**Flying wing for district survey crews**

**Who needs it and why**
- State forest, water and farm agencies buy jointly by tender for their district offices.
- Crews need a fixed-wing flying wing with a live forward view (FPV) and a camera looking down. Most are not trained pilots.
- Volume: 3,000 a year. Parts must interchange between lots.

**Use**
- One person launches it by hand. It lands on its belly on grass.
- It is rigged from its case without tools.
- Adding or removing the payload must not upset the balance.
- It must still steer if motor power fails.

**Targets**
- Span: 2.4 m at most.
- Each stowed piece: within 1.2 × 0.8 × 0.3 m.
- Mass with battery and cameras, without payload: 3.2 kg at most.
- Payload: 2 kg, in modules of 85 × 110 × 60 mm.
- Cruise 65 km/h; controllable to 85 km/h; stall below 45 km/h with full payload.
- Endurance: 20 minutes at cruise with full payload.
- Loads with full payload: 3 g in flight, 10 g on landing.
- Rated electrical power: 800 W at 22.2 V.
- Air up to 35 °C, wet grass, no flight in rain.

**Must fit**
- The agencies' battery: 50 × 152 × 51 mm, 0.79 kg, 5 Ah, 25.2 V full, XT90 plug.
- Their compact camera: 99 × 60 × 27 mm, 0.2 kg, with a 42 mm lens standing 26 mm proud.

**Price**
- US$1,400 complete, without battery and camera.
- US$60 for a replacement wing panel, since crews will break them.

**Design reasoning**

**What 4.8 kg in the air asks for**

The equipped aircraft is planned at 2.8 kg, so it flies at 4.8 kg, or 47.1 N, with full payload. The plan area is about 0.74 m². With a maximum lift coefficient of 0.9, stall comes at √(2 × 47.1 / (1.225 × 0.74 × 0.9)) = 10.7 m/s, or 39 km/h.

At 3 g the lift is 141 N. Each wing panel has about a third of the area and carries 45 N, centred some 360 mm outside the root joint. That bends the joint with 16 N m. A 10 g landing puts 77 N on the battery's restraint and 196 N on the payload's.

**A wing that comes apart without tools**

The span is 2,120 mm, so a one-piece wing would not stow in 1.2 m. The split lies at the body's sides. Each panel is then about 860 × 660 mm, and the body with its folded propeller is about 1,015 mm long.

Bolted roots would need a tool. Instead, each panel slides on two carbon tubes of 10 × 8 mm that pass through the body. A single tube would need something else to stop the panel twisting; two tubes 145 mm apart do that themselves. If the longer rear tube takes all the bending, its stress is 16,200 / 58 = 279 MPa. A forked ABS key drops through straps on both root ribs and snaps in. The servo lead's root plug mates as the wing slides home.

Beyond the rear tube, a 6 × 4 mm carbon spar moulded into the panel continues the load path. At the tube's end the moment is 7.8 N m. The spar alone would see 7,800 / 17 = 460 MPa, and the foam takes a share.

**Foam, because panels get broken**

A laid-up composite shell would be stiffer, but its hand labour does not suit a US$60 panel at 3,000 a year. The body, wings, elevons and winglets are therefore steam-moulded bead foam at 28 g/l. About 23 litres weigh 0.64 kg, which leaves mass for battery and equipment.

Moulding asks for draft, generally 2°, and for pockets that open toward a mould half. So the body is split along a face through the centres of both tubes, and each shell forms half of each channel. A glued cover closes the wing's channels in the same way. Plywood spreads the loads at straps, servos, motor, loop plug and winglets. The root ribs are injection-moulded ABS, which holds the tube holes and lock straps closer than foam would.

**A propeller larger than the ground clearance**

A propeller in the nose would stand in the forward view and meet the ground first, so the motor goes on the tail. Its axis is 90 mm above the keel's sole. A fixed propeller that clears the ground must therefore be under 180 mm across. At equal power, static thrust goes with diameter to the power 2/3, so halving a 356 mm propeller would cut an estimated 40 N to 25 N. That is little for hand-launching 47.1 N.

The 14 × 8 inch propeller is kept, and its blades fold aft when the controller brakes the motor. The blades are glass-filled nylon and swing on M3 bolts in a milled aluminium yoke.

The motor gives 520 rpm/V, so its torque is 60 / (2π × 520) = 0.0184 N m per ampere. That makes 0.66 N m at the rated 36 A and 0.90 N m at the 49 A peak. The autopilot caps the motor's voltage at 19.3 V, which keeps the loaded propeller under 10,000 rpm. At that speed each blade pulls an estimated 920 N and bends its bolt with about 620 MPa, against 1,080 MPa for class 12.9.

Thrust presses the 6 mm plywood bulkhead forward into its seat. On the ring of foam round the duct, a design load of 44 N makes 44 / 1,190 = 0.04 MPa.

**Steering with two surfaces**

Each elevon is about 490 mm long and 52 mm wide. At 85 km/h and 20° of throw, with a hinge-moment coefficient of 0.3, the air asks 0.3 × 341 Pa × 0.0256 m² × 0.052 m = 0.14 N m.

An 18 g servo stalls at 0.3 N m and is counted on for 40% of that continuously. Its 15 mm arm drives a horn with the rod 22 mm below the hinge, which gives 0.18 N m continuous and 0.44 N m peak. The 1.8 mm steel pushrod has a Z bend at the arm and a screw connector at the horn, so neutral can be set on the aircraft. Cloth tape over a V-shaped gap forms the hinge. A moulded bump ahead of the servo arm stands 2 mm deeper than the arm and shields it on landing.

Outboard of the horn, 380 mm of elevon takes 0.11 of the 0.14 N m. Bare foam, with an estimated stiffness of 12,000 N mm², would twist by 110 × 380 / (2 × 12,000) = 1.7 rad and trail in the wind. So a 5 × 3 mm carbon tube is glued into a groove along the elevon, under the hinge tape. At a shear modulus of 4 GPa it has 210,000 N mm² and holds the twist at the far end to 110 × 380 / (2 × 210,000) = 0.10 rad, or 6°.

**Payload on the balance point**

The aircraft balances about 435 mm behind the nose, and the payload tray is centred there. A module centred on it leaves the balance unchanged. The battery lies in a nose trough and can slide 26 mm forward or 18 mm aft. Without payload, 10 mm of slide moves the balance 10 × 0.786 / 2.8 = 2.8 mm.

The space between the tubes takes modules of 95 × 125 × 70 mm. The survey camera sits behind it, with its lens 27 mm above the keel's sole. The forward camera looks through a PET pane that keeps out wet grass.

**Current, air and leads**

A full battery without the throttle cap could drive an estimated 78 A. The controller is therefore rated 80 A, behind an XT90 and an 80 A fuse. That is only 2 A above an estimate, and 25.2 V × 78 A = 1,970 W is beyond the 1,100 W motor, so the cap has to be proved. The servos have their own 5 V converter and 2 A fuse ahead of the motor's fuse, so a failed motor circuit leaves them powered.

Two nose slits feed air past the controller and the video transmitter. Air leaves by the finger hole, the camera well and the tail. Motor leads run along the left wall and out through a 16 mm slot in the bulkhead. The compass sits in the right shoulder, 150 mm or more from heavy leads.

**Building and mending it**

Each wing is finished aside: elevon, its tube and tape, servo and linkage, rib, leads, cover, then winglet. Plywood and bulkhead are glued into the lower shell before the upper shell closes it. Body ribs, motor and electronics follow. The wings then slide on, and the propeller, battery, hatch and loop plug come last.

A servo's own plug lies under tape, so a new servo is wired in without opening the glued cover, though the old one must be cut from its glue. Two screws release a winglet. The hatch is held by magnets and opens with a finger.

**Against the brief**

- **Span:** met, 2,120 mm against 2,400.
- **Stowed pieces:** met within 1,200 × 800 × 300 mm; the body is about 1,015 × 425 × 180 mm with its propeller folded, a panel 860 × 660 × 155 mm.
- **Mass:** met by the mass budget, 2.8 kg against 3.2.
- **Payload:** met for module size, 85 × 110 × 60 mm in a space of 95 × 125 × 70. The 2 kg is to be tested in flight.
- **Rigging without tools:** met; tubes, keys, plugs, straps and hatch go by hand.
- **Interchange between lots:** to be tested; the moulded ribs set the joint's fit.
- **Balance:** met for a module with its centre of gravity over the tray's centre. Each 10 mm off moves the balance 10 × 2 / 4.8 = 4.2 mm. How much the aircraft bears, and how far its neutral point lies behind 435 mm, must be worked out before flight.
- **Battery and camera fit:** met; the trough is 84 × 196 mm, the camera's pocket 100 × 61 mm, and the board's socket an XT90.
- **Rated power:** met; the capped motor takes up to 19.3 V × 49 A = 946 W and is rated 1,100 W.
- **Stall:** 39 km/h by calculation against 45, to be tested.
- **Control at 85 km/h:** the servo torque suffices, 0.18 N m against 0.14. Control is to be tested, because even with its carbon tube the elevon's far end gives up to 6° of the 20° back to the air. If too little is left, the tube must be stiffer. The tube adds to the cost of the US$60 panel.
- **Cruise and endurance:** to be tested. Using 80% of 111 Wh in 20 minutes allows 266 W. At 50% drive efficiency that covers 7.4 N of drag at 65 km/h.
- **3 g and 10 g:** to be tested; the spar beyond the rear tube and the foam that bears on that tube are the places to watch, and their strengths must first be set against the loads.
- **Belly landing:** open. A folded blade's tip can trail 68 mm high and 533 mm behind the keel's sole, so it touches at 7° nose-up. The landing attitude is still to be calculated; if it is steeper, the keel must reach further aft.
- **Hand launch, steering without motor power, 35 °C and wet grass:** to be tested, once the height lost between the throw and 10.7 m/s is calculated.
- **Price:** not costed; both the aircraft and the panel need it before the tender. Moulded foam, flat plywood and bought electronics serve it.

Some points stay open. Only the autopilot's end points limit the elevons. The autopilot limits the propeller's speed. Should that fail, a blade could fly off, so the speed controller has a limit of its own, set to 10,000 rpm. Each controller is checked without a propeller, when a full battery would otherwise drive the motor to 520 × 25.2 = 13,100 rpm. There is no stop button, so isolating the aircraft means opening the hatch and pulling the battery plug. That brings a hand to some 220 mm from the propeller and leaves the servos dead. So the controller's red lead passes through an EC5 connector in the back of the nose, 700 mm ahead of the propeller. Pulling out its loop plug stops the motor and leaves the servos powered. A bridged XT90 would also fit the battery's plug and short 25.2 V ahead of the fuse. The EC5 loop has 5 mm pins, which don't enter the 4.5 mm sockets of the battery's plug, and that plug has no pins to enter the loop's base. The loop plug sparks as it goes in, which slowly wears its contacts, so a pitted pair must be replaced. The motor must start only after the aircraft has left the hand. The autopilot therefore locks it until it senses the throw and the tail has cleared the thrower; the delay has to be found in throws with the motor unplugged, and the height it costs in launch tests with full payload.

The throttle cap, the speed limit, the launch lock and the elevons' end points are settings, which the model that follows can't show. I won't release the aircraft for flight until all four are proved and the delay is found.

design.py (build123d, millimetres) builds the pieces and their assembly, and ends with product, the parts list, where each made piece names the folder of its shop programs. Its other words: bodies: what moves as one, the first standing still; joins: how the copies of a body hold; joints: a tree, each at 0 in the pose drawn; holds_by: the pair that keeps a setting, or hand, or load; stops: copies that meet at the end of a range; loops: pins that close a linkage; cables: drawn only; order: each copy with the way it comes from, and how far; show: about six seconds of the product at work; yearly: how many are made in a year; spec: the ratings, loads, sizes and flows of such a product; drives: what moves each axis; tools: tool points with their payload; balances: it walks, flies, swims or balances. Part 1 of 3:

FILE: design.py
"""The nose is at y = 0 and the keel on the floor; the left wing lies toward +x. Handed pieces are drawn
for the left side (side = 1) and mirrored for the right (side = -1)."""
import math
from functools import cache

from build123d import *


# ---------------------------------------------------------------- sizes: body
BODY_LENGTH, TAIL_R = 775, 4
JOINT_X, RIB_WIDTH = 211, 5  # plane in which the root ribs meet
BODY_X, WING_X = JOINT_X - RIB_WIDTH, JOINT_X + RIB_WIDTH
DRAFT = 2  # of the foam pieces
STATIONS = [(1 - math.cos(k * math.pi / 8)) / 2 for k in range(1, 8)]  # shares of the chord
ROOT_TOP, ROOT_BOTTOM = (99, 111, 112, 100, 86, 80, 83), (76, 70, 66, 64, 66, 71, 78)  # reflexed root section
BODY_ROWS = [  # leading point, trailing point, heights of the back and of the belly at the stations
    ((0, 0, 73), (0, 864, 94), (122, 160, 179, 169, 145, 128, 114), (41, 18, 5, 5, 21, 47, 71)),
    ((38, 10, 73), (23, 848, 94), (119, 157, 176, 166, 143, 125, 111), (44, 21, 7, 7, 23, 49, 73)),
    ((74, 43, 75), (41, 798, 91), (114, 151, 169, 161, 139, 120, 104), (53, 29, 15, 14, 29, 53, 76)),
    ((102, 101, 78), (60, 755, 88), (112, 143, 158, 150, 130, 111, 97), (62, 41, 28, 28, 39, 57, 76)),
    ((125, 160, 80), (89, 723, 85), (110, 134, 144, 135, 117, 100, 91), (69, 53, 43, 43, 51, 64, 77)),
    ((150, 207, 83), (127, 702, 83), (107, 125, 130, 119, 102, 90, 86), (73, 62, 56, 55, 60, 68, 77)),
    ((178, 238, 84), (168, 690, 82), (103, 117, 118, 107, 92, 84, 84), (75, 67, 63, 61, 64, 70, 78)),
    ((BODY_X, 254, 85), (BODY_X, 686, 82), ROOT_TOP, ROOT_BOTTOM)]
TUBE_D, TUBE_BORE, TUBE_PLAY, TUBE_END_PLAY, TUBE_LEAD_IN = 10, 8, 0.3, 1, 0.5
FRONT_TUBE, REAR_TUBE = (360, 89, 590.55), (505, 83, 889)  # y, z, length
SEAM = [(-80, 69), (0, 73), (130, 79), (256, 85), FRONT_TUBE[:2], (430, 88), REAR_TUBE[:2], (600, 76), (686, 82), (790, 91), (920, 97)]  # y, z of the glue face
CORNER_X, CORNER_FRONT, CORNER_REAR, CORNER_R, CORNER_GAP = 147, 303, 545, 18, 0.7  # the lower shell's four corners come up to the back
KEEL_SOLE = [(29, 102, 9), (33, 480, 20)]  # half width, y, corner radius
KEEL_ROOT, KEEL_HEIGHT = [(42, 55, 14), (54, 640, 25)], 50
KEEL_EDGE = [(0, -3), (0.7, 0), (2.5, 2.5)]  # height and spread round the sole's edge
GRIP_X, GRIP_REAR, GRIP_SIZE, GRIP_ROOF = 72, 440, (24, 68), 42  # finger grips
HATCH_HALF, HATCH_FRONT, HATCH_REAR, HATCH_R, HATCH_GAP, HATCH_WALL = 79, 203, 631, 26, 0.8, 15
LEDGE = [(330, 154), (590, 106)]  # y, z: flat ahead of the first and behind the second
LEDGE_WIDTH = 8
FINGER_D = 30
FINGER_CATCH, FINGER_CATCH_ROOF = (26, 28), 126  # the hollow in the hatch that a fingertip hooks into
INLET_X, INLET_WIDTH, INLET_ROOF, INLET_RISE = 56, 28, 80, 2  # the slits for cooling air in the nose's seam; height at y = 0, slope
INLET_RAMP = (46, 75.5, -9)  # y, z, slope of the floor that leads the air down to the shelves
PAD_RECESS, PAD_RECESS_OFFSET, PAD_RECESS_FLOOR, PAD_RECESS_SLOPE = (36, 40), 39, {-1: 143, 1: 132.7}, -7.5
MAGNETS = [(57, 226, LEDGE[0][1]), (46, 610, LEDGE[1][1])]
# The front pairs hold 27 N and the rear pairs 15 N, against 16 N of suction on the whole hatch; a finger opens it with 16 N.
FRONT_MAGNET, REAR_MAGNET, HOLDER, HOLDER_T = (10, 3), (8, 2), 16, 3
NOSE_FLOOR, DECK, REAR_FLOOR, NOSE_WALL, NOSE_CEILING = 32, 60, 50, 104, 147  # heights in the bay
TROUGH_PLAN = [(20, 104, 6), (42, 146, 30), (42, 342, 8)]  # for the pack, between two shelves; its ends are the pack's stops
NOSE_PLAN = [(60, 84, 20), (83, 128, 60), (102, 236, 60), (102, 336, 8)]
NOSE_CEILING_PLAN = [(30, 140, 16), (38, 166, 60), (44, 236, 40), (44, 330, 8)]  # the sloping walls carry the front magnets
DECK_HALF, DECK_ENDS, SADDLE_HALF, SADDLE_LENGTH = 68, (318, 622), 60, 26
SHOULDER_BAY, SHOULDER_Y, SHOULDER_FLOOR, SHOULDER_ROOF = (300, 66), 417, 76, 103  # for the GPS module and the receiver
DUCT = [(590, 77, 34, 13), (700, 83, 34, 22), (BODY_LENGTH, 90, 33, 21)]  # y, z, half width, half height
BALANCE_Y, TRAY, TRAY_STRAPS, TRAY_SPAN = 435, (80, 116), (-32, 32), 58  # the payload's tray lies on the centre of gravity
WEBBING, WEBBING_SLOT = (20, 1.5), (3, 22)  # hook-and-loop straps for pack and payload
LEAD_Y, LEAD_Z, LEAD_SLOT = 481, 82, (10, 4.5)  # way of the servo lead through the root
# The wing's servo lead ends in a plug in its rib, which the tubes guide into a socket in the body's rib.
ROOT_PLUG, ROOT_PLUG_FLANGE, ROOT_PLUG_NOSE = (13, 6.5, 10), (17, 10), (10.6, 4.2, 5.5)
PLATES_Y, PLATE_T, FLOOR_PLATE_D, BELLY_PLATE, HOOK_PITCH, HOOK_HOLE = 210, 3, 80, (50, 84), 32, 3.4
GLUE_GAP = 0.2
THRUST_Z = 90
BULKHEAD, BULKHEAD_T = (78, 55), 6
PILOT_HOLE = 2.2  # for ST2.9 tapping screws in plywood

# ---------------------------------------------------------------- sizes: wing
ROOT_LE, ROOT_TE, SWEEP = (258, 85), (686, 82), 26  # y, z
CURL_X, TIP_LE_Z, TIP_TE_Z = 1005, 82, 78
BREAK_X, BREAK_TE, TE_SWEEP = 520, 721, 13.5  # the trailing edge is a curve inside the break and straight outside
TE_THICK = 3
PANEL_TOP, PANEL_BOTTOM = (3.0, 5.6, 6.7, 5.6, 3.3, 1.5), (-1.9, -3.0, -3.4, -3.0, -2.3, -1.5)  # % of the chord
PANEL_STEP = 16
PANEL_ROWS = [*range(WING_X, CURL_X - PANEL_STEP, PANEL_STEP), CURL_X]
CURL_ROWS = [  # leading point, trailing point, roll, thickness against the panel's
    ((1017, 649, 84), (1017, 841, 79), 20, 1.03), ((1028, 661, 90), (1027, 847, 82), 40, 1.12),
    ((1036, 678, 99), (1034, 855, 87), 60, 1.24), ((1041, 699, 111), (1038, 865, 94), 80, 1.35)]
TIP_PLATE_T, WINGLET_PLATE_T = 6, 2
WINGLET_SCREWS = [(36, 9.6), (66, 9.6)]  # along the seat's chord, inboard of it
WINGLET_ROWS = [  # leading point and trailing point (along the seat, above it), thickness
    ((2, 2), (168, 2), 14), ((24, 28), (175, 26), 13), ((49, 55), (182, 50), 12), ((78, 83), (189, 74), 10.5),
    ((115, 106), (195, 97), 8.5), ((156, 118), (200, 113), 6.5), ((184, 121), (202, 121), 4.5)]
THIN_FORM = (0.45, 0.87, 1, 0.85, 0.54, 0.24)  # fullness of a winglet's or blade's section at the stations
HINGE_ROOT, HINGE_TIP = (BREAK_X, 663, 86.7), (1000, 786, 83.8)
HINGE_GAP, HINGE_BEVEL, END_GAP, ELEVON_THROW = 1, 14, 1.5, 20
TAPE_WIDTH, TAPE_T, TAPE_SLOPE = 24, 0.2, -7
ELEVON_TUBE_D, ELEVON_TUBE_BORE, ELEVON_TUBE_LENGTH, ELEVON_TUBE_AT = 5, 3, 470, (6.5, -3.6)  # y, z from the hinge line; it keeps the elevon from twisting
COVER_INSET, COVER_REAR, COVER_END, COVER_R, COVER_GAP = 42, 545, 495, 22, 0.5
SPAR_D, SPAR_BORE, SPAR_ROOT, SPAR_TIP = 6, 4, (240, 386, 95), (960, 677, 84)
SPAR_RESTS, SPAR_REST = (0.03, 0.5, 0.95), (4, 12)  # slots that the mould's rests for the spar leave
CHANNEL, CHANNEL_WIDTH = [(COVER_END - 14, 497), (630, 577)], 4
EXTENSION, EXTENSION_AT = (28, 2.6, 8), (575, 78)  # x, z of the servo's own plug, on edge under the tape
WING_HOLE, WING_HOLE_AT, WING_HOLE_FLOOR = 6, (255, 432), 96
CHANNEL_TAPE = [(490, 502, 72.2), (620, 572, 72.9)]

# ---------------------------------------------------------------- sizes: root ribs
RIB_WEB, RIB_WALL, RIB_FILLET, RIB_LE = 2, 1.6, 0.6, 255
LUGS, LUG, LUG_REACH = [(300, 90), (590, 75)], (14, 3), 2.6  # y, z; length, height
TAIL_PIN, TAIL_PIN_D = (660, 78.4), 2.4
LOCK_AT, LOCK_TILT = (JOINT_X, 449, 107), -10
LOCK_PAD, LOCK_HEAD, NAIL_GAP = (-38, 20), (12, 36, 3.5), 1.2
KEY_T, KEY_WIDTH, KEY_LENGTH, KEY_FORK, KEY_BARB = 2.4, 18, 33, (10, 27), 0.7
STRAPS = {"body": [(11, 5), (25, 5)], "wing": [(18, 8)]}  # depth under the lock's head, height
STRAP_WALL, STRAP_PLAY, STRAP_WELL = 2.2, 0.2, 0.9  # the well in the web takes the mate's straps
STRAP_TOP, STRAP_WAY = KEY_T / 2 + STRAP_PLAY + STRAP_WALL, KEY_WIDTH + 2 * KEY_BARB + 0.2

# ---------------------------------------------------------------- sizes: elevon drive (x along the hinge, y aft, z up)
HORN_X = 630
SERVO_AXIS, ARM_R, ARM_T = (-100, -7), 15, 2  # y, z; the servo stands square to the hinge
SERVO, SERVO_TOP, SERVO_EAR, SERVO_NOSE = (27, 24, 12), -3.5, (-10, 1.8, 32.5), 6  # x, y, z; ear: x, thickness, span
SPLINE_D = 5
POCKET, POCKET_X = 40, -15
SERVO_Y = SERVO_AXIS[0] - SERVO_NOSE + SERVO[1] / 2
SERVO_PLATE_T, CRADLE_T = 1.5, 3
SERVO_BED = SERVO_AXIS[1] + SERVO[2] / 2
BUMP, BUMP_AHEAD, BUMP_Z = (10, 20, 14), 36, -12.5  # half axes of the shield that stands upstream of the arm and 2 deeper
ROD_Z = SERVO_AXIS[1] - ARM_R
ROD_D, ROD_HOLE, ROD_R, ROD_X, ROD_TAIL, ROD_END = 1.8, 2, 2.7, 4.1, 4, 6.5
ARM_SINK = 0.4  # both ends of the arm's holes are countersunk: on the land that is left, the rod's bends need a hole of 1.9
HORN_Y, HORN_T, HORN_EYE, HORN_SEAT, HORN_FOOT, HORN_FIN = 2, 2, 4.2, -7.5, (24, 7, 31), (11, 20, 3)
HORN_PLATE, HORN_PLATE_Y, HORN_PLATE_Z, HORN_PLATE_SLOPE = (24, 18, 1.6), 23, -2.4, -5.5  # drawn 0.2 into the elevon's back
HORN_SCREWS, HORN_HOLE, HORN_BOSS, HORN_PILOT = (-7, 7), 2.4, 4.4, 1.7  # for ST2.2 tapping screws
STOPPER_D, STOPPER_LENGTH, STOPPER_PIN, STOPPER_PIN_LENGTH, STOPPER_HOLE_AT = 7, 9, 3, 4.3, 3
CLIP_D, CLIP_T, CLIP_AT = 2.3, 0.6, 2.3  # DIN 6799 groove

# ---------------------------------------------------------------- sizes: propeller drive (z aft along the shaft)
MOUNT_T, MOUNT_HUB, MOUNT_BORE, MOUNT_R, MOUNT_ANGLE, MOUNT_ARM = 3, 35, 12, 25, 35, 9
MOTOR_PCD = 25  # 4 x M3, the base of a 42 mm outrunner
WIRE_SLOT_X, WIRE_SLOT = 26, (8, 16)
MOTOR_D, MOTOR_LENGTH, MOTOR_BASE, SHAFT_D, SHAFT_OUT, SHAFT_FLATS = 42, 55, (36, 9), 5, 14, 4.2
STACK, CAN, MOTOR_BEARING = (35, 14, 41), (10, 45), (11, 5)
ADAPTER_GAP, ADAPTER_D, ADAPTER_LENGTH, ADAPTER_FLANGE, ADAPTER_BORE = 2, 20, 17, (24, 4), 13
SET_SCREW_Z, SET_SCREW_LENGTH = 8, 6
SPIGOT_D, SPIGOT_LENGTH, STUD_D, STUD_END, STUD_RELIEF = 8, 7.5, 6, 42, (4.6, 2)
DOWEL_D, DOWEL_LENGTH, DOWEL_SEAT, DOWEL_R = 2, 10, 4, 7  # too long to leave its seat under the washer
YOKE_T, YOKE_WIDTH, PIVOT_R, PIVOT_D, FORK_WIDTH, FORK_CLEAR = 8, 14, 21, 3, 8.2, 0.1
PIVOT_BOLT, PIVOT_SHANK = 20, 13  # length, and how much of it is plain
WASHER_D, WASHER_T, WASHER_BORE = 20, 2.5, 6.2
ROOT_WIDTH, EYE_R, ROOT_LENGTH = 8, 4.5, 8  # the 8 mm root of a folding blade on a 3 mm pin
ROOT_POCKET, ROOT_WEB = [(3.3, -2.3, 0.6), (9.6, -1.1, 0.6), (9.6, 1.1, 0.6), (3.3, 2.3, 0.6)], 2.6
PROP_PITCH, BLADE_EDGE = 8 * 25.4, 0.9
BLADE_ROWS = [  # radius, chord, thickness, share of the full twist
    (27, 7, 4.4, 0), (36, 10, 4.4, 0.55), (46, 16, 3.8, 0.95), (60, 22, 3.4, 1), (80, 27, 3, 1), (100, 28, 2.7, 1),
    (120, 26, 2.4, 1), (140, 22, 2, 1), (157, 17, 1.7, 1), (170, 11, 1.5, 1), (178, 5, 1.2, 1)]

# ---------------------------------------------------------------- sizes: equipment
# Pack, board and controller lie together in the nose. The compass is 150 or more from every heavy lead, where 49 A make 1 microtesla.
PAD, PAD_T = 20, 3
BATTERY, BATTERY_Y = (50, 152, 51), 248  # this balances the aircraft at BALANCE_Y; the pack slides 26 forward and 18 aft, and each 10 shift the balance by 3
STRAP_PLATE, BATTERY_STRAPS = (70, 34), (PLATES_Y, 2 * BATTERY_Y - PLATES_Y)  # one strap goes through the floor plate, the other through a plate of its own
BATTERY_PAD, CAMERA_PAD, CAMERA_PAD_X = (40, 130), (20, 50), 37
AUTOPILOT, AUTOPILOT_AT = (50, 82, 16), (-70, 277)
PIN_PITCH, SERVO_PLUG, SIGNAL_PLUG, PLUG_GRIP, BULLET_LENGTH = 2.54, (2.4, 14, 8), (9, 3.5, 5), 0.04, 24
SERVO_PORTS = {"supply": -2, "throttle": 0, "receiver": 2, "left": 4, "right": 6, "shutter": 8}  # pin rows from the middle
TOP_PORTS = {"power": (14, -6), "gps": (14, 6), "radio": (14, -23)}
ESC, ESC_AT, ESC_CAPACITORS = (38, 86, 12), (62, 177), 16  # in the air of the left inlet
VIDEO, VIDEO_AT = (22, 36, 8), (-60, 150)  # in the air of the right inlet
RADIO, RADIO_AT = (24, 42, 11), (-62, 205)
RECEIVER, RECEIVER_AT, AERIAL = (42, 26, 13), (98, SHOULDER_Y), 31
GPS, GPS_AT = (38, 38, 9), (-127, SHOULDER_Y)
BOARD_WIDTH, BOARD_ENDS, BOARD_R, BOARD_AT, BOARD_T = 56, (-55, 31), 3, (71, 276), 1.6
SOCKET_AT, XT90, XT90_PITCH = (13, -22), (21, 10, 10.5), 11
LOOP_AT, LOOP_PLATE = (156, 158), (34, 44)  # y, z: the motor's supply is unplugged here, from outside
EC5, EC5_PITCH = (20, 10, 10.5), 10  # for the loop plug; a bridged XT90 would fit the pack's plug and short it
FLIGHT_CAMERA, FLIGHT_LENS, FLIGHT_CAMERA_AT, FLIGHT_TILT = (19, 14, 19), (12, 18), (0, 117, 24.5), 20  # it sees from 15 degrees up to 55 down
FLIGHT_SEAT, FLIGHT_SEAT_Y, FLIGHT_SEAT_FLOOR, FLIGHT_SEAT_WALL = (22, 56), 123, 9, 6
PANE, PANE_Z, APERTURE = (28, 28, 0.5), 16.3, (20, 14)
SURVEY_CAMERA, SURVEY_LENS, SURVEY_Y = (99, 60, 27), (42, 26), 560

# ---------------------------------------------------------------- places
UP, DOWN = (Align.CENTER, Align.CENTER, Align.MIN), (Align.CENTER, Align.CENTER, Align.MAX)
HINGE_WAY = (Vector(HINGE_TIP) - Vector(HINGE_ROOT)).normalized()
HINGE = Plane(Vector(HINGE_ROOT) + HINGE_WAY * ((HORN_X - HINGE_ROOT[0]) / HINGE_WAY.X), x_dir=HINGE_WAY,
              z_dir=Vector(0, 0, 1) - HINGE_WAY * HINGE_WAY.Z).location
HINGE_LENGTH = (Vector(HINGE_TIP) - Vector(HINGE_ROOT)).length
HINGE_TAPE = Location((Vector(HINGE_ROOT) + Vector(HINGE_TIP)) / 2, HINGE.orientation) * Rot(TAPE_SLOPE, 0, 0)
ELEVON_TUBE = Location(HINGE_TAPE.position, HINGE.orientation) * Pos(0, *ELEVON_TUBE_AT)
LOCK = Location(LOCK_AT, (LOCK_TILT, 0, 0))
TAIL = Plane((0, BODY_LENGTH, THRUST_Z), x_dir=(1, 0, 0), z_dir=(0, 1, 0)).location
MOTOR = TAIL * Pos(0, 0, MOUNT_T)
ADAPTER = MOTOR * Pos(0, 0, MOTOR_LENGTH + ADAPTER_GAP)
YOKE = ADAPTER * Pos(0, 0, ADAPTER_LENGTH + YOKE_T / 2)
FLIGHT = Location(FLIGHT_CAMERA_AT, (FLIGHT_TILT, 0, 0))
KEEL_RAKE = (KEEL_SOLE[0][1] - KEEL_ROOT[0][1]) / KEEL_HEIGHT
WINDOW = Plane((0, KEEL_SOLE[0][1] - KEEL_RAKE * PANE_Z, PANE_Z), x_dir=(1, 0, 0), z_dir=(0, -1, -KEEL_RAKE)).location
MOUNT_HOLES = [(i * MOUNT_R * math.cos(math.radians(MOUNT_ANGLE)), j * MOUNT_R * math.sin(math.radians(MOUNT_ANGLE))) for i in (1, -1) for j in (1, -1)]


def along(a, b):
    """The place midway between a and b, with x from a to b and z upward."""
    way = (Vector(b) - Vector(a)).normalized()
    return Plane((Vector(a) + Vector(b)) / 2, x_dir=way, z_dir=Vector(0, 0, 1) - way * way.Z).location


def rolled(lead, trail, roll):
    """The direction of thickness of a section that is rolled up toward the winglet."""
    chord, up = (Vector(trail) - Vector(lead)).normalized(), Vector(-math.sin(math.radians(roll)), 0, math.cos(math.radians(roll)))
    return (up - chord * up.dot(chord)).normalized()


SEAT_CHORD = Vector(CURL_ROWS[-1][1]) - Vector(CURL_ROWS[-1][0])
SEAT = Plane(CURL_ROWS[-1][0], x_dir=SEAT_CHORD, z_dir=SEAT_CHORD.cross(rolled(*CURL_ROWS[-1][:3]))).location  # x aft, y inboard
SPAR = along(SPAR_ROOT, SPAR_TIP)
SPAR_LENGTH = round((Vector(SPAR_TIP) - Vector(SPAR_ROOT)).length)
CHANNEL_TAPE_LENGTH = round((Vector(CHANNEL_TAPE[1]) - Vector(CHANNEL_TAPE[0])).length)
COVER_PLANE = Plane((0, *FRONT_TUBE[:2]), x_dir=(1, 0, 0), z_dir=(0, FRONT_TUBE[1] - REAR_TUBE[1], REAR_TUBE[0] - FRONT_TUBE[0]))


def both(place, even="y"):
    """A place on the left wing and its like on the right, for a piece that is even along that axis of its own."""
    plane = Plane(place)
    origin, x, z = (Vector(-v.X, v.Y, v.Z) for v in (plane.origin, plane.x_dir, plane.z_dir))
    return [place, Plane(origin, x_dir=-x if even == "x" else x, z_dir=-z if even == "z" else z).location]


def handed(shape, side):
    return shape if side > 0 else shape.mirror(Plane.YZ)


def pair(shape):
    return [shape, handed(shape, -1)]


# ---------------------------------------------------------------- outlines and plain bodies
def outline(corners):
    """A face from corners (x, y) or (x, y, radius)."""
    spots, bends = [Vector(*c[:2]) for c in corners], []
    for k, corner in enumerate(corners):
        back, on = ((spots[(k + step) % len(spots)] - spots[k]).normalized() for step in (-1, 1))
        reach = corner[2] / math.tan(math.radians(back.get_angle(on) / 2)) if len(corner) > 2 else 0
        bends.append((spots[k] + back * reach, -back, spots[k] + on * reach))
    edges = []
    for (start, heading, end), following in zip(bends, [*bends[1:], bends[0]]):
        edges += [Edge.make_tangent_arc(start, heading, end)] if start != end else []
        edges.append(Edge.make_line(end, following[0]))
    face = Face(Wire(edges))
    return face if face.normal_at().Z > 0 else -face


def doubled(half):
    """The corners of a plan that is even about x = 0, from those of its +x side, front to rear."""
    return [*half, *[(-c[0], *c[1:]) for c in half[::-1]]]


def grown(half, by):
    """Those corners, moved outward."""
    ends = {0: -by, len(half) - 1: by}
    return [(x + by, y + ends.get(k, 0), radius) for k, (x, y, radius) in enumerate(half)]


def oblong(width, length, radius, x=0, y=0):
    return outline([(x + i * width / 2, y + j * length / 2, radius) for i, j in ((1, -1), (1, 1), (-1, 1), (-1, -1))])


def prism(face, narrow, wide, draft=DRAFT, true=None):
    """A drafted prism from the height narrow to the height wide, which has the face's outline at the height true."""
    grow = abs(wide - (narrow if true is None else true)) * math.tan(math.radians(draft))
    rim = Face(face.outer_wire().offset_2d(grow)) if grow else face
    way = Vector(0, 0, narrow - wide)
    rim = rim if rim.normal_at().dot(way) > 0 else -rim
    return Solid.extrude_taper(Pos(0, 0, wide) * rim, way, draft)


def cone(diameter, narrow, wide, x=0, y=0, draft=DRAFT):
    """A drafted pin of that diameter at the height narrow."""
    depth = abs(wide - narrow)
    return Solid.make_cone(diameter / 2, diameter / 2 + depth * math.tan(math.radians(draft)), depth, Plane((x, y, narrow), z_dir=(0, 0, wide - narrow)))


def storeys(*levels):
    """A body through plans (height, corners of the +x side)."""
    return Solid.make_loft([Pos(0, 0, z) * outline(doubled(plan)).outer_wire() for z, plan in levels], ruled=True)


def block(x0, x1, y0, y1, z0, z1):
    return Solid.make_box(x1 - x0, y1 - y0, z1 - z0, Plane((x0, y0, z0)))


def across(edges, reach):
    """A closed side view (y, z), drawn through the span."""
    return Solid.extrude(Pos(-reach, 0, 0) * Face(Wire(edges)), (2 * reach, 0, 0))


def lines(*points):
    return [Edge.make_line((0, *a), (0, *b)) for a, b in zip(points, points[1:])]


def faired(rows):
    """Rows of points, with a further row on a fair curve between each two."""
    ends = [[a * 3 - b * 3 + c for a, b, c in zip(*three)] for three in (rows[:3], rows[:-4:-1])]
    wide, out = [ends[0], *rows, ends[1]], [rows[0]]
    for four in zip(wide, wide[1:], wide[2:], wide[3:]):
        out += [[((b + c) * 9 - a - d) / 16 for a, b, c, d in zip(*four)], four[2]]
    return out


def foil_points(lead, trail, up, top, bottom, edge=TE_THICK):
    """Round a section from the top of its trailing edge to the bottom; top and bottom are heights from the chord."""
    lead, trail = Vector(lead), Vector(trail)
    upper, lower = ([lead + (trail - lead) * u + up * h for u, h in zip(STATIONS, heights)] for heights in (top, bottom))
    return [trail + up * (edge / 2), *upper[::-1], lead, *lower, trail - up * (edge / 2)]


def foil(points):
    """The section through those points: one curve round the nose, and a blunt trailing edge."""
    steps = [math.sqrt(u) for u in (*STATIONS[:6], 1)]
    curve = Edge.make_spline(points, parameters=[*(-s for s in steps[::-1]), 0, *steps])
    return Wire([curve, Edge.make_line(points[-1], points[0])])


def tube_channels():
    return [Solid.make_cylinder((TUBE_D + TUBE_PLAY) / 2, length + TUBE_END_PLAY, Plane((-(length + TUBE_END_PLAY) / 2, y, z), x_dir=(0, 1, 1), z_dir=(1, 0, 0)))
            for y, z, length in (FRONT_TUBE, REAR_TUBE)]


def root_plug_seat(way):
    """Room for the tails of the root plug and its socket, in the foam above them (1) or below (-1)."""
    width, height, length = ROOT_PLUG
    return prism(oblong(2 * (RIB_WIDTH + length + 2), width + 2, 1.5, JOINT_X, LEAD_Y), LEAD_Z + way * (height / 2 + 1), LEAD_Z - way * 10)


# ---------------------------------------------------------------- body
@cache
def body_skin():
    rings = []
    for side, (lead, trail, top, bottom) in [*((-1, r) for r in BODY_ROWS[:0:-1]), *((1, r) for r in BODY_ROWS)]:
        lead, trail = (Vector(side * p[0], *p[1:]) for p in (lead, trail))
        plan = [lead + (trail - lead) * u for u in STATIONS]
        back, belly = ([Vector(p.X, p.Y, z) for p, z in zip(plan, heights)] for heights in (top, bottom))
        rings.append([*belly[4::-1], lead, *back, trail, *belly[:4:-1]])
    with BuildPart() as skin:
        add(Solid.make_loft([Wire([Edge.make_spline(ring, periodic=True, parameters=list(range(17)))]) for ring in faired(rings)]))
        split(bisect_by=Plane(TAIL), keep=Keep.BOTTOM)
        fillet(skin.faces().filter_by(Plane.XZ).edges(), TAIL_R)
    return skin.solid()


@cache
def above_seam():
    curve = Edge.make_spline([(0, *p) for p in SEAM])
    return across([curve, *lines(SEAM[-1], (SEAM[-1][0], 300), (SEAM[0][0], 300), SEAM[0])], 300)


@cache
def corners(gap=0):
    """The four corners beside the root ribs that belong to the lower shell."""
    x, out = CORNER_X - gap, BODY_X + 20
    plans = [[(x, 170), (out, 170), (out, CORNER_FRONT + gap), (x, CORNER_FRONT + gap, CORNER_R + gap)],
             [(x, CORNER_REAR - gap, CORNER_R + gap), (out, CORNER_REAR - gap), (out, 725), (x, 725)]]
    return [half for plan in plans for half in pair(prism(outline(plan), 140, 60, true=100))]


@cache
def keel():
    levels = []
    for z, spread in KEEL_EDGE:
        plan = [[a + (b - a) * spread / KEEL_HEIGHT for a, b in zip(sole, root)] for sole, root in zip(KEEL_SOLE, KEEL_ROOT)]
        levels.append((z, plan))
    return storeys(*levels, (KEEL_HEIGHT, KEEL_ROOT))


def tail_cuts():
    """The seat of the bulkhead, and what lies behind the tail."""
    with BuildPart() as part:
        with BuildSketch(Plane(TAIL).offset(-BULKHEAD_T)):
            Ellipse(BULKHEAD[0] / 2 + GLUE_GAP / 2, BULKHEAD[1] / 2 + GLUE_GAP / 2)
        extrude(amount=BULKHEAD_T + 1, taper=-0.5)
        with Locations(TAIL):
            Box(140, 100, 90, align=UP)
    return part.solid()


def duct():
    with BuildPart() as part:
        for y, z, a, b in DUCT:
            with BuildSketch(Plane((0, y, z), x_dir=(1, 0, 0), z_dir=(0, 1, 0))):
                Ellipse(a, b)
        loft()
    return part.solid()


def flight_lens_hole():
    """The opening in the keel's face for the flight camera"""
    return Pos(0, 0, PANE_Z) * Rot(90, 0, 0) * prism(oblong(*APERTURE, 3), -KEEL_SOLE[0][1] - 2, 40, 1)


def flight_seat():
    """The slanted seat of the flight camera"""
    ramp = FLIGHT * block(-30, 30, -60, 60, -FLIGHT_CAMERA[2] / 2 - PAD_T, 70)
    return prism(oblong(*FLIGHT_SEAT, 3, y=FLIGHT_SEAT_Y), FLIGHT_SEAT_FLOOR, DECK + 1) & ramp & (WINDOW * block(-30, 30, -120, 120, -120, -FLIGHT_SEAT_WALL))


def strap_groove(span, y, plate_top):
    """The way of a strap under a plywood plate"""
    return prism(oblong(span + 2 * WEBBING_SLOT[0] + 2, WEBBING_SLOT[1] + 1, 2, y=y), plate_top - PLATE_T - WEBBING[1] - 0.5, plate_top + 0.5)


def shoulder_bay(narrow, wide):
    return prism(oblong(*SHOULDER_BAY, 6, y=SHOULDER_Y), narrow, wide)


@cache
def lower_shell_pockets():
    """What is sunk into the lower shell from the glue face, and what from the belly."""
    front, rear = FRONT_TUBE[0] - SADDLE_LENGTH / 2, FRONT_TUBE[0] + SADDLE_LENGTH / 2
    last = REAR_TUBE[0] - SADDLE_LENGTH / 2
    steps = [(DECK_HALF, front), (SADDLE_HALF, front), (SADDLE_HALF, rear), (DECK_HALF, rear), (DECK_HALF, last), (SADDLE_HALF, last)]
    wall = [(DECK_HALF, DECK_ENDS[0]), *[(*corner, 3) for corner in steps], (SADDLE_HALF, DECK_ENDS[1], 14)]
    ramp = Pos(INLET_X, *INLET_RAMP[:2]) * Rot(INLET_RAMP[2], 0, 0) * prism(oblong(INLET_WIDTH, 76, 1, y=32), 0, 16)
    inner = [storeys((DECK, NOSE_PLAN), (NOSE_WALL, grown(NOSE_PLAN, 1.5))), *pair(ramp),
             prism(outline(doubled(wall)), DECK, 100),
             prism(outline(doubled(TROUGH_PLAN)), NOSE_FLOOR, DECK + 2),
             prism(oblong(SURVEY_CAMERA[0] + 1, SURVEY_CAMERA[1] + 1, 6, y=SURVEY_Y), REAR_FLOOR, DECK + 1),
             shoulder_bay(SHOULDER_FLOOR, 101), duct(), *tube_channels(),
             prism(oblong(2 * BODY_X + 20, LEAD_SLOT[0], 1, y=LEAD_Y), LEAD_Z - LEAD_SLOT[1] / 2, 99), *pair(root_plug_seat(-1)),
             prism(oblong(TRAY[0] + 2 * GLUE_GAP, TRAY[1] + 2 * GLUE_GAP, 5, y=BALANCE_Y), DECK - PLATE_T, DECK + 1),
             *[strap_groove(TRAY_SPAN, BALANCE_Y + y, DECK) for y in TRAY_STRAPS],
             cone(FLOOR_PLATE_D + 2 * GLUE_GAP, NOSE_FLOOR - PLATE_T, NOSE_FLOOR + 1, y=PLATES_Y),
             prism(oblong(STRAP_PLATE[0] + 2 * GLUE_GAP, STRAP_PLATE[1] + 2 * GLUE_GAP, 5, y=BATTERY_STRAPS[1]), NOSE_FLOOR - PLATE_T, NOSE_FLOOR + 1),
             *[strap_groove(BATTERY[0], y, NOSE_FLOOR) for y in BATTERY_STRAPS],
             *[cone(HOOK_HOLE + 0.6, 1, NOSE_FLOOR, y=PLATES_Y + k * HOOK_PITCH, draft=1) for k in (-1, 0, 1)],
             flight_seat()]
    grip = prism(oblong(*GRIP_SIZE, 11, GRIP_X, GRIP_REAR - GRIP_SIZE[1] / 2), GRIP_ROOF, -5, 5)
    grip = grip.fillet(6, grip.edges().group_by(Axis.Z)[-1])
    outer = [*pair(grip), prism(oblong(BELLY_PLATE[0] + 2 * GLUE_GAP, BELLY_PLATE[1] + 2 * GLUE_GAP, 5, y=PLATES_Y), PLATE_T, -2),
             cone(SURVEY_LENS[0] + 4, REAR_FLOOR + 2, -2, y=SURVEY_Y, draft=6)]
    return inner, outer


def make_lower_shell():
    inner, outer = lower_shell_pockets()
    with BuildPart() as shell:
        add(body_skin())
        add(above_seam().cut(*corners()), mode=Mode.SUBTRACT)
        add(keel())
        for pocket in (tail_cuts(), *inner, *outer, flight_lens_hole()):
            add(pocket, mode=Mode.SUBTRACT)
    return shell.part


def hatch_plug(gap=0):
    """The hatch's outline, drafted, down to the ledge."""
    plan = oblong(2 * (HATCH_HALF - gap), HATCH_REAR - HATCH_FRONT - 2 * gap, HATCH_R - gap, y=(HATCH_FRONT + HATCH_REAR) / 2)
    front, rear = HATCH_FRONT - 20, HATCH_REAR + 20
    ledge = across(lines((front, LEDGE[0][1]), *LEDGE, (rear, LEDGE[1][1]), (rear, 210), (front, 210), (front, LEDGE[0][1])), 100)
    return prism(plan, 100, 195, true=150) & ledge


def finger_hole():
    return cone(FINGER_D - 3, 85, 196, y=HATCH_REAR)


def pad_recess(way):
    """The shallow seat for hook-and-loop tape ahead of the finger hole or behind it."""
    floor = Pos(0, HATCH_REAR + way * PAD_RECESS_OFFSET, PAD_RECESS_FLOOR[way]) * Rot(PAD_RECESS_SLOPE, 0, 0) * oblong(*PAD_RECESS, 4)
    return Solid.extrude(floor, (0, 0, 8))


def holder_seats(way):
    """Pockets for the magnet holders, up into the hatch (1) or down into the ledge (-1)."""
    side = HOLDER + 2 * GLUE_GAP
    return [prism(oblong(side, side, 2, i * x, y), z + way * HOLDER_T, z - way) for x, y, z in MAGNETS for i in (1, -1)]


def loop_seat():
    """The seat of the loop plug's plate in the back, and the way of its leads into the bay"""
    y, z = LOOP_AT
    return [prism(oblong(LOOP_PLATE[0] + 2 * GLUE_GAP, LOOP_PLATE[1] + 2 * GLUE_GAP, 5, y=y), z - PLATE_T, 190),
            prism(oblong(EC5[1] + 1, EC5[0] + 1, 1, y=y), NOSE_CEILING - 5, z)]


@cache
def upper_shell_pockets():
    """What is sunk into the upper shell from the glue face, and what from the back."""
    half, margin = HATCH_HALF - LEDGE_WIDTH, HOLDER / 2 + 5
    (fx, fy, _), (rx, ry, _) = MAGNETS
    mouth = [(fx - margin, HATCH_FRONT + LEDGE_WIDTH, 5), (fx - margin, fy + margin, 8), (half, fy + margin, 5),
             (half, ry - margin, 5), (rx - margin, ry - margin, 8), (rx - margin, HATCH_REAR - LEDGE_WIDTH, 5)]
    inlet = Pos(INLET_X, 0, INLET_ROOF) * Rot(INLET_RISE, 0, 0) * prism(oblong(INLET_WIDTH, 120, 1, y=60), 0, -12)
    inner = [storeys((70, grown(NOSE_PLAN, 1.2)), (NOSE_WALL, NOSE_PLAN), (NOSE_CEILING, NOSE_CEILING_PLAN)), *pair(inlet),
             prism(outline(doubled(mouth)), 160, 65, 1, true=130), shoulder_bay(SHOULDER_ROOF, 70), duct(), *tube_channels(), *pair(root_plug_seat(1))]
    return inner, [hatch_plug(), finger_hole(), pad_recess(1), *holder_seats(-1), *loop_seat()]


def make_upper_shell():
    inner, outer = upper_shell_pockets()
    with BuildPart() as shell:
        add(body_skin())
        add(above_seam().cut(*corners(CORNER_GAP)), mode=Mode.INTERSECT)
        for pocket in (tail_cuts(), *inner, *outer):
            add(pocket, mode=Mode.SUBTRACT)
    return shell.part


def hatch_hollow():
    front, rear = MAGNETS[0][1] + HOLDER + 6, MAGNETS[1][1] - HOLDER - 6
    return prism(oblong(2 * (HATCH_HALF - 26), rear - front, 20, y=(front + rear) / 2), 190, 95) & (Pos(0, 0, -HATCH_WALL) * body_skin())


def finger_catch():
    return prism(oblong(*FINGER_CATCH, 6, y=HATCH_REAR - FINGER_D / 2 - FINGER_CATCH[1] / 4), FINGER_CATCH_ROOF, 95)


def make_hatch():
    with BuildPart() as hatch:
        add(hatch_plug(HATCH_GAP))
        add(body_skin(), mode=Mode.INTERSECT)
        for pocket in (hatch_hollow(), finger_hole(), finger_catch(), pad_recess(-1), *holder_seats(1)):
            add(pocket, mode=Mode.SUBTRACT)
    return hatch.part


# ---------------------------------------------------------------- wing
def leading_y(x):
    return ROOT_LE[0] + (x - WING_X) * math.tan(math.radians(SWEEP))


def root_heights(heights):
    return [z - ROOT_LE[1] - (ROOT_TE[1] - ROOT_LE[1]) * u for z, u in zip(heights[:6], STATIONS)]


@cache
def wing_rows():
    """The points of each section, from the root to the winglet's seat."""
    rows = []
    for x in PANEL_ROWS:
        share, inner = (x - WING_X) / (CURL_X - WING_X), min((x - WING_X) / (BREAK_X - WING_X), 1)
        trailing_y = ROOT_TE[0] + (BREAK_TE - ROOT_TE[0]) * inner ** 2 + max(x - BREAK_X, 0) * math.tan(math.radians(TE_SWEEP))
        chord, blend = trailing_y - leading_y(x), 1 - (1 - inner) ** 2
        top, bottom = ([chord * ((1 - blend) * r / (ROOT_TE[0] - ROOT_LE[0]) + blend * p / 100) for r, p in zip(root_heights(root), panel)]
                       for root, panel in ((ROOT_TOP, PANEL_TOP), (ROOT_BOTTOM, PANEL_BOTTOM)))
        rows.append(foil_points((x, leading_y(x), ROOT_LE[1] + (TIP_LE_Z - ROOT_LE[1]) * share),
                                (x, trailing_y, ROOT_TE[1] + (TIP_TE_Z - ROOT_TE[1]) * share), Vector(0, 0, 1), top, bottom))
    for lead, trail, roll, full in CURL_ROWS:
        size = (Vector(trail) - Vector(lead)).length * full / 100
        rows.append(foil_points(lead, trail, rolled(lead, trail, roll), [size * p for p in PANEL_TOP], [size * p for p in PANEL_BOTTOM]))
    flat = len(PANEL_ROWS) - 1
    return [*rows[:flat], *faired(rows)[2 * flat:]]


@cache
def wing_skin():
    return Solid.make_loft([foil(row) for row in wing_rows()])


def elevon_bounds(end_gap, way):
    """What lies behind the hinge, between the elevon's ends; way is -1 for the wing's bevel and 1 for the elevon's."""
    lean = way * math.tan(math.radians(HINGE_BEVEL))
    front = [(way * HINGE_GAP / 2 - lean * z, z) for z in (1, -25)]
    bevel = HINGE * across(lines(*front, (140, -25), (140, 1), front[0]), 500)
    ends = oblong(HINGE_TIP[0] - HINGE_ROOT[0] - 2 * end_gap, 400, 5, (HINGE_ROOT[0] + HINGE_TIP[0]) / 2, 750)
    return bevel & (prism(ends, 110, 50, 1, true=83) if way < 0 else prism(ends, 50, 110, 1, true=83))


def tape_seat():
    return HINGE_TAPE * prism(oblong(HINGE_LENGTH + 8, TAPE_WIDTH + 1, 1), 0, 4)


def cover_bounds(gap=0):
    """The cover's outline, drafted, up to the plane of the tubes."""
    x0, x1, front, rear = WING_X - 15, COVER_END - gap, COVER_INSET + gap, COVER_REAR - gap
    plan = outline([(x0, leading_y(x0) + front), (x1, leading_y(x1) + front, COVER_R), (x1, rear, COVER_R), (x0, rear)])
    return prism(plan, 100, 50, true=72).split(COVER_PLANE, Keep.BOTTOM)


def bump():
    arm = (HINGE * Pos(0, SERVO_AXIS[0], BUMP_Z)).position
    return Pos(arm - Vector(0, BUMP_AHEAD, 0)) * Rot(90, 0, 90) * Solid.make_loft(
        [Wire([Edge.make_ellipse(BUMP[2] * f, BUMP[0] * f, Plane.XY.offset(BUMP[1] * way * math.sqrt(1 - f * f)))])
         for way, f in ((-1, 0.25), (-1, 0.6), (-1, 0.88), (1, 1), (1, 0.88), (1, 0.6), (1, 0.25))])


def spar_room():
    return SPAR * Solid.make_cylinder(SPAR_D / 2, SPAR_LENGTH, Plane((-SPAR_LENGTH / 2, 0, 0), x_dir=(0, 0, 1), z_dir=(1, 0, 0)))


@cache
def wing_pockets():
    """What is sunk into the wing from below, and what from above."""
    slot = along(*[(*p, 0) for p in CHANNEL])
    under = [elevon_bounds(0, -1), cover_bounds(), *tube_channels(), root_plug_seat(1),
             HINGE * prism(oblong(POCKET, POCKET, 1, POCKET_X, SERVO_Y), SERVO_BED + SERVO_PLATE_T, -25, 1.5),
             slot * prism(oblong(math.dist(*CHANNEL), CHANNEL_WIDTH, 1.5), 82.5, 60),
             along(*CHANNEL_TAPE) * prism(oblong(CHANNEL_TAPE_LENGTH + 1, TAPE_WIDTH + 1, 1), 0, -5),
             *[SPAR * prism(oblong(*SPAR_REST[::-1], 1, (share - 0.5) * SPAR_LENGTH), -1, -35) for share in SPAR_RESTS]]
    over = [tape_seat(), SEAT * block(-40, 200, -14, 30, -TIP_PLATE_T, 20), cone(WING_HOLE, WING_HOLE_FLOOR, 120, *WING_HOLE_AT)]
    return under, over


@cache
def left_wing():
    under, over = wing_pockets()
    with BuildPart() as wing:
        add(wing_skin())
        add(bump())
        for pocket in (*under, *over, spar_room()):
            add(pocket, mode=Mode.SUBTRACT)
    return wing.part


def make_left_wing():
    return left_wing()


def make_right_wing():
    with BuildPart() as wing:
        add(left_wing())
        mirror(about=Plane.YZ, mode=Mode.REPLACE)
    return wing.part


def horn_seat():
    width, front, rear = HORN_FOOT
    fin_front, fin_rear, fin_height = HORN_FIN
    return [HINGE * prism(oblong(width + 2 * GLUE_GAP, rear - front + 2 * GLUE_GAP, 0.3, y=(front + rear) / 2), HORN_SEAT, -16),
            HINGE * prism(oblong(HORN_T + GLUE_GAP, fin_rear - fin_front + GLUE_GAP, 0.2, y=(fin_front + fin_rear) / 2), HORN_SEAT + fin_height + 0.1, -12)]


def horn_holes():
    """For the bosses of the horn's plate."""
    return [HINGE * cone(HORN_BOSS + 2 * GLUE_GAP, HORN_SEAT - 0.5, 2, x, HORN_PLATE_Y, 1) for x in HORN_SCREWS]


def elevon_groove():
    """For the elevon's tube; it opens upward, under the hinge tape."""
    return ELEVON_TUBE * prism(oblong(ELEVON_TUBE_LENGTH + 1, ELEVON_TUBE_D + 2 * GLUE_GAP, 1), -ELEVON_TUBE_D / 2, 6)


def elevon(side):
    with BuildPart() as flap:
        add(elevon_bounds(END_GAP, 1))
        add(wing_skin(), mode=Mode.INTERSECT)
        for pocket in (tape_seat(), elevon_groove(), *horn_seat(), *horn_holes()):
            add(pocket, mode=Mode.SUBTRACT)
        if side < 0:
            mirror(about=Plane.YZ, mode=Mode.REPLACE)
    return flap.part


def make_left_elevon():
    return elevon(1)


def make_right_elevon():
    return elevon(-1)


def cover_grooves():
    """Half of each tube's channel, the root plug's seat and the servo lead's groove."""
    turns = [(WING_X - 10, LEAD_Y, 0), (CHANNEL[0][0] - 30, LEAD_Y, 0), (*CHANNEL[0], 0), (COVER_END + 10, CHANNEL[0][1] + 13, 0)]
    return [*tube_channels(), root_plug_seat(-1),
            *[along(a, b) * prism(oblong(math.dist(a, b) + 4, LEAD_SLOT[0] - 3, 2.5), LEAD_Z - LEAD_SLOT[1] / 2, 92) for a, b in (turns[:2], turns[1::2])]]


def wing_cover(side):
    with BuildPart() as cover:
        add(cover_bounds(COVER_GAP))
        add(wing_skin(), mode=Mode.INTERSECT)
        for groove in cover_grooves():
            add(groove, mode=Mode.SUBTRACT)
        if side < 0:
            mirror(about=Plane.YZ, mode=Mode.REPLACE)
    return cover.part


def make_left_wing_cover():
    return wing_cover(1)


def make_right_wing_cover():
    return wing_cover(-1)


def flank(thick, edge, share):
    """Heights of one face of a thin section; that face takes this share of what the section is thicker than its trailing edge."""
    return [math.copysign(edge / 2, share) + share * (thick - edge) * f for f in THIN_FORM]


def winglet(side):
    """Its chord lies along x and its height along z; the inboard face looks toward +y on the left wing."""
    rows = [foil_points((lead[0], 0, lead[1]), (trail[0], 0, trail[1]), Vector(0, side, 0), *[flank(thick, TE_THICK, share) for share in (0.47, -0.53)])
            for lead, trail, thick in WINGLET_ROWS]
    with BuildPart() as fin:
        loft([Face(foil(row)) for row in rows])
    return fin.part


def make_left_winglet():
    return winglet(1)


def make_right_winglet():
    return winglet(-1)


# ---------------------------------------------------------------- root ribs and wing lock
RIB_PLANE = {"body": Plane((JOINT_X, 0, 0), x_dir=(0, 1, 0), z_dir=(1, 0, 0)), "wing": Plane((JOINT_X, 0, 0), x_dir=(0, 1, 0), z_dir=(-1, 0, 0))}
RIB_FLOOR = RIB_WEB - RIB_WIDTH  # heights on a rib count from the joint plane toward its mate


def rib_band(kind, grow, narrow, wide):
    """The root section, grown all round and drafted, between two heights."""
    way, wires = RIB_PLANE[kind].z_dir.X, []
    for height, size in ((narrow, grow - abs(wide - narrow) * math.tan(math.radians(1))), (wide, grow)):
        x = JOINT_X + way * height
        wires.append(foil(foil_points((x, RIB_LE - size, ROOT_LE[1]), (x, ROOT_TE[0] + size, ROOT_TE[1]), Vector(0, 0, 1), [h + size for h in root_heights(ROOT_TOP)],
                                      [h - size for h in root_heights(ROOT_BOTTOM)], TE_THICK + 2 * size)))
    return Solid.make_loft(wires, ruled=True)


def on_rib(kind, y, z):
    return Plane((JOINT_X, y, z), x_dir=(0, 1, 0), z_dir=RIB_PLANE[kind].z_dir).location


def on_lock(kind, depth, y=0):
    return LOCK * Plane((0, y, -depth), x_dir=(0, 1, 0), z_dir=RIB_PLANE[kind].z_dir).location


def rib_windows(kind):
    """What the back of a rib forms: the way for the lock under each strap."""
    return [on_lock(kind, depth) * prism(oblong(KEY_WIDTH + 0.4 if (depth, height) == STRAPS["body"][-1] else STRAP_WAY, height + 0.6, 0.2), STRAP_TOP - STRAP_WALL, -RIB_WIDTH - 1, 1)
            for depth, height in STRAPS[kind]]


def rib_holes(kind):
    """What the face of a rib forms: tube holes, the root plug's window and the lock's notch."""
    return [*[on_rib(kind, y, z) * cone(TUBE_D + TUBE_PLAY, -RIB_WIDTH - 1, 1, draft=0.6) for y, z, _ in (FRONT_TUBE, REAR_TUBE)],
            on_rib(kind, LEAD_Y, LEAD_Z) * prism(oblong(ROOT_PLUG[0] + GLUE_GAP, ROOT_PLUG[1] + GLUE_GAP, 1), -RIB_WIDTH - 1, 1, 1),
            on_lock(kind, 2) * prism(oblong(STRAP_WAY, 7, 0.2), -KEY_T / 2 - STRAP_PLAY, 1, 1)]

def rib(kind, side):
    """A shallow tray: its web is glued to the foam, and its rim meets that of its mate."""
    lug_length, lug_height = LUG
    hollow = rib_band(kind, 0, RIB_FLOOR, 1)
    floor = hollow.faces().sort_by(Axis(RIB_PLANE[kind].origin, RIB_PLANE[kind].z_dir))[0]
    with BuildPart() as tray:
        add(rib_band(kind, RIB_WALL, 0, -RIB_WIDTH))
        add(on_lock(kind, 1.4, sum(LOCK_PAD) / 2) * prism(oblong(LOCK_PAD[1] - LOCK_PAD[0], 2.8, 0.4), 0, -RIB_WIDTH, 0.6, true=-RIB_WIDTH))
        add(hollow.fillet(RIB_FILLET, [max(floor.edges(), key=lambda edge: edge.length)]), mode=Mode.SUBTRACT)
        for y, z, _ in (FRONT_TUBE, REAR_TUBE):  # collars round the tubes
            add(on_rib(kind, y, z) * cone(TUBE_D + TUBE_PLAY + 2 * RIB_WALL, -0.1, RIB_FLOOR - 0.5, draft=1))
        add(on_lock(kind, STRAPS["wing"][0][0]) * prism(oblong(STRAP_WAY + 2 * STRAP_WALL + 1.4, 21, 1), RIB_FLOOR - STRAP_WELL, RIB_FLOOR + 0.5), mode=Mode.SUBTRACT)
        for depth, height in STRAPS[kind]:
            add(on_lock(kind, depth) * prism(oblong(STRAP_WAY + 2 * STRAP_WALL, height - 0.2, 0.4), STRAP_TOP, RIB_FLOOR - STRAP_WELL - 0.5, 1))
        for y, z in LUGS:
            if kind == "body":  # a lug, and on the wing the two cheeks that it goes between
                add(on_rib(kind, y, z) * prism(oblong(lug_length, lug_height - 1, 0.6), LUG_REACH, RIB_FLOOR - 0.5, 1))
            else:
                for way in (1, -1):
                    add(on_rib(kind, y + way * (lug_length + RIB_WALL + 0.6) / 2, z) * prism(oblong(RIB_WALL, 2 * lug_height, 0.5), LUG_REACH - 1, RIB_FLOOR - 0.5, 1))
        if kind == "body":
            add(on_rib(kind, *TAIL_PIN) * cone(TAIL_PIN_D, LUG_REACH - 0.6, RIB_FLOOR - 0.5, draft=1))
        for hole in (*rib_windows(kind), *rib_holes(kind)):
            add(hole, mode=Mode.SUBTRACT)
        if side < 0:
            mirror(about=Plane.YZ, mode=Mode.REPLACE)
    return tray.part


def make_left_body_rib():
    return rib("body", 1)


def make_right_body_rib():
    return rib("body", -1)


def make_left_wing_rib():
    return rib("wing", 1)


def make_right_wing_rib():
    return rib("wing", -1)


def make_wing_lock():
    """A forked key that drops through the straps of both ribs and snaps under the last. Its barbs are ramped, so that a
    nail under either end of the head lifts it out with 15 N. The blade is"""
    (depth, height), half, end = STRAPS["body"][-1], KEY_WIDTH / 2, LOCK_HEAD[1] / 2
    catch, fork, root = depth + height / 2 + 0.1, KEY_FORK[0] / 2, KEY_FORK[1] - KEY_LENGTH
    arm = [(half, 0.5), (half, -catch), (half + KEY_BARB, -catch - KEY_BARB), (half + KEY_BARB, -catch - 1.5), (half - 1, -KEY_LENGTH),
           (fork, -KEY_LENGTH), (fork, root, 3)]
    with BuildPart() as key:
        with BuildSketch(Plane.YZ):
            add(outline(doubled(arm)))
        extrude(amount=KEY_T / 2, both=True)
        chamfer(key.edges().filter_by(Axis.Y).group_by(Axis.Z)[0], 0.6)
        with BuildSketch(Plane.YZ):
            add(outline(doubled([(end - 5, 0, 1), (end - 3.5, NAIL_GAP, 1), (end, NAIL_GAP, 0.3), (end, LOCK_HEAD[2], 0.7)])))
        extrude(amount=LOCK_HEAD[0] / 2, both=True, taper=0.6)
    return key.part


# ---------------------------------------------------------------- plywood
def plate(face, thickness):
    with BuildPart() as sheet:
        extrude(face, thickness / 2, dir=(0, 0, 1), both=True)
    return sheet.part


def strap_slots(span, y=0):
    """The two slots of a strap whose legs are that far apart inside."""
    return [oblong(*WEBBING_SLOT, 1, way * (span + WEBBING_SLOT[0]) / 2, y) for way in (1, -1)]


def make_floor_plate():
    with BuildSketch() as plan:
        Circle(FLOOR_PLATE_D / 2)
        with GridLocations(0, HOOK_PITCH, 1, 3):
            Circle(HOOK_HOLE / 2, mode=Mode.SUBTRACT)
        add(strap_slots(BATTERY[0]), mode=Mode.SUBTRACT)
    return plate(plan.sketch, PLATE_T)


def make_strap_plate():
    with BuildSketch() as plan:
        RectangleRounded(*STRAP_PLATE, 5)
        add(strap_slots(BATTERY[0]), mode=Mode.SUBTRACT)
    return plate(plan.sketch, PLATE_T)


def make_payload_tray():
    """Between the tubes it takes a load of 95 x 125 x 70"""
    with BuildSketch() as plan:
        RectangleRounded(*TRAY, 5)
        for y in TRAY_STRAPS:
            add(strap_slots(TRAY_SPAN, y), mode=Mode.SUBTRACT)
    return plate(plan.sketch, PLATE_T)


def make_belly_plate():
    with BuildSketch() as plan:
        RectangleRounded(*BELLY_PLATE, 5)
        with GridLocations(0, HOOK_PITCH, 1, 3):
            Circle(HOOK_HOLE / 2, mode=Mode.SUBTRACT)
    return plate(plan.sketch, PLATE_T)


def make_plug_plate():
    """It holds the base of the loop plug."""
    with BuildSketch() as plan:
        RectangleRounded(*LOOP_PLATE, 5)
        Rectangle(EC5[1] + 0.1, EC5[0] + 0.1, mode=Mode.SUBTRACT)
    return plate(plan.sketch, PLATE_T)


def make_bulkhead():
    with BuildSketch() as plan:
        Ellipse(BULKHEAD[0] / 2, BULKHEAD[1] / 2)
        Circle(MOUNT_BORE / 2 + 1, mode=Mode.SUBTRACT)
        with Locations((WIRE_SLOT_X, 0), (-WIRE_SLOT_X, 0)):  # motor leads on one side, cooling air on the other
            SlotOverall(WIRE_SLOT[1], WIRE_SLOT[0], rotation=90, mode=Mode.SUBTRACT)
        with Locations(*MOUNT_HOLES):
            Circle(PILOT_HOLE / 2, mode=Mode.SUBTRACT)
    return plate(plan.sketch, BULKHEAD_T)


def seat_plate(depth, hole, thickness):
    """It has the outline of the wing's curled tip at that depth under the winglet's seat."""
    level = SEAT * Pos(0, 0, -depth)
    with BuildSketch() as plan:
        add(level.inverse() * wing_skin().intersect(level * oblong(260, 50, 1, 80)).faces()[0])
        with Locations(*WINGLET_SCREWS):
            Circle(hole / 2, mode=Mode.SUBTRACT)
    return plate(plan.sketch, thickness)


def make_tip_plate():
    return seat_plate(TIP_PLATE_T / 2, PILOT_HOLE, TIP_PLATE_T)


def make_winglet_plate():
    return seat_plate(0.5, 3.2, WINGLET_PLATE_T)


def magnet_holder(diameter):
    with BuildSketch() as plan:
        RectangleRounded(HOLDER, HOLDER, 2)
        Circle(diameter / 2 + 0.05, mode=Mode.SUBTRACT)
    return plate(plan.sketch, HOLDER_T)


def make_magnet_holder():
    return magnet_holder(FRONT_MAGNET[0])


def make_rear_magnet_holder():
    return magnet_holder(REAR_MAGNET[0])


def make_servo_plate():
    with BuildSketch() as plan:
        RectangleRounded(POCKET - 2 * GLUE_GAP, POCKET - 2 * GLUE_GAP, 1.5)
    return plate(plan.sketch, SERVO_PLATE_T)


def make_servo_cradle():
    """Two of these, one on the other, hold the servo's case and ears; its origin is the middle of the pocket."""
    back, mouth, side = GLUE_GAP - POCKET / 2, SERVO_TOP - POCKET_X - 2, POCKET / 2 - GLUE_GAP
    heel = SERVO_TOP - SERVO[0] - POCKET_X - 0.1
    with BuildSketch() as plan:
        with Locations((back, 0)):
            RectangleRounded(mouth - back, 2 * side, 1.5, align=(Align.MIN, Align.CENTER))
        with Locations((heel, 0)):
            Rectangle(POCKET, SERVO[1] + 0.2, align=(Align.MIN, Align.CENTER), mode=Mode.SUBTRACT)
        with Locations((SERVO_EAR[0] - POCKET_X, 0)):
            Rectangle(SERVO_EAR[1] + 0.4, SERVO_EAR[2] + 0.4, mode=Mode.SUBTRACT)
    return plate(plan.sketch, CRADLE_T)


# ---------------------------------------------------------------- elevon linkage
def make_horn():
    """Its origin is on the hinge line."""
    width, front, rear = HORN_FOOT
    fin_front, fin_rear, fin_height = HORN_FIN
    foot = HORN_SEAT - HORN_T
    with BuildPart() as horn:
        with BuildSketch(Plane.YZ):
            Polygon((front + 1, foot + 1), (HORN_Y - HORN_EYE * 0.85, ROD_Z + HORN_EYE * 0.5), (HORN_Y + HORN_EYE * 0.6, ROD_Z - HORN_EYE * 0.78), (rear - 1, foot + 1), align=None)
            with Locations((HORN_Y, ROD_Z)):
                Circle(HORN_EYE)
                Circle(STOPPER_PIN / 2 + 0.1, mode=Mode.SUBTRACT)
            with Locations(((fin_front + fin_rear) / 2, foot + 0.5)):
                RectangleRounded(fin_rear - fin_front, HORN_T + fin_height - 0.5, 0.6, align=(Align.CENTER, Align.MIN))
        extrude(amount=HORN_T / 2, both=True)
        with BuildSketch(Plane.YZ):
            with Locations(((front + rear) / 2, HORN_SEAT - HORN_T / 2)):
                RectangleRounded(rear - front, HORN_T, 0.4)
        extrude(amount=width / 2, both=True, taper=0.6)
        with Locations(*[(x, HORN_PLATE_Y, foot) for x in HORN_SCREWS]):
            Cylinder(HORN_HOLE / 2, HORN_T, align=UP, mode=Mode.SUBTRACT)
    return horn.part


def horn_plate_slab(bottom, top):
    """What lies between those heights over the elevon's back."""
    return Pos(0, HORN_PLATE_Y, HORN_PLATE_Z) * Rot(HORN_PLATE_SLOPE, 0, 0) * block(-60, 60, -60, 60, bottom, top)
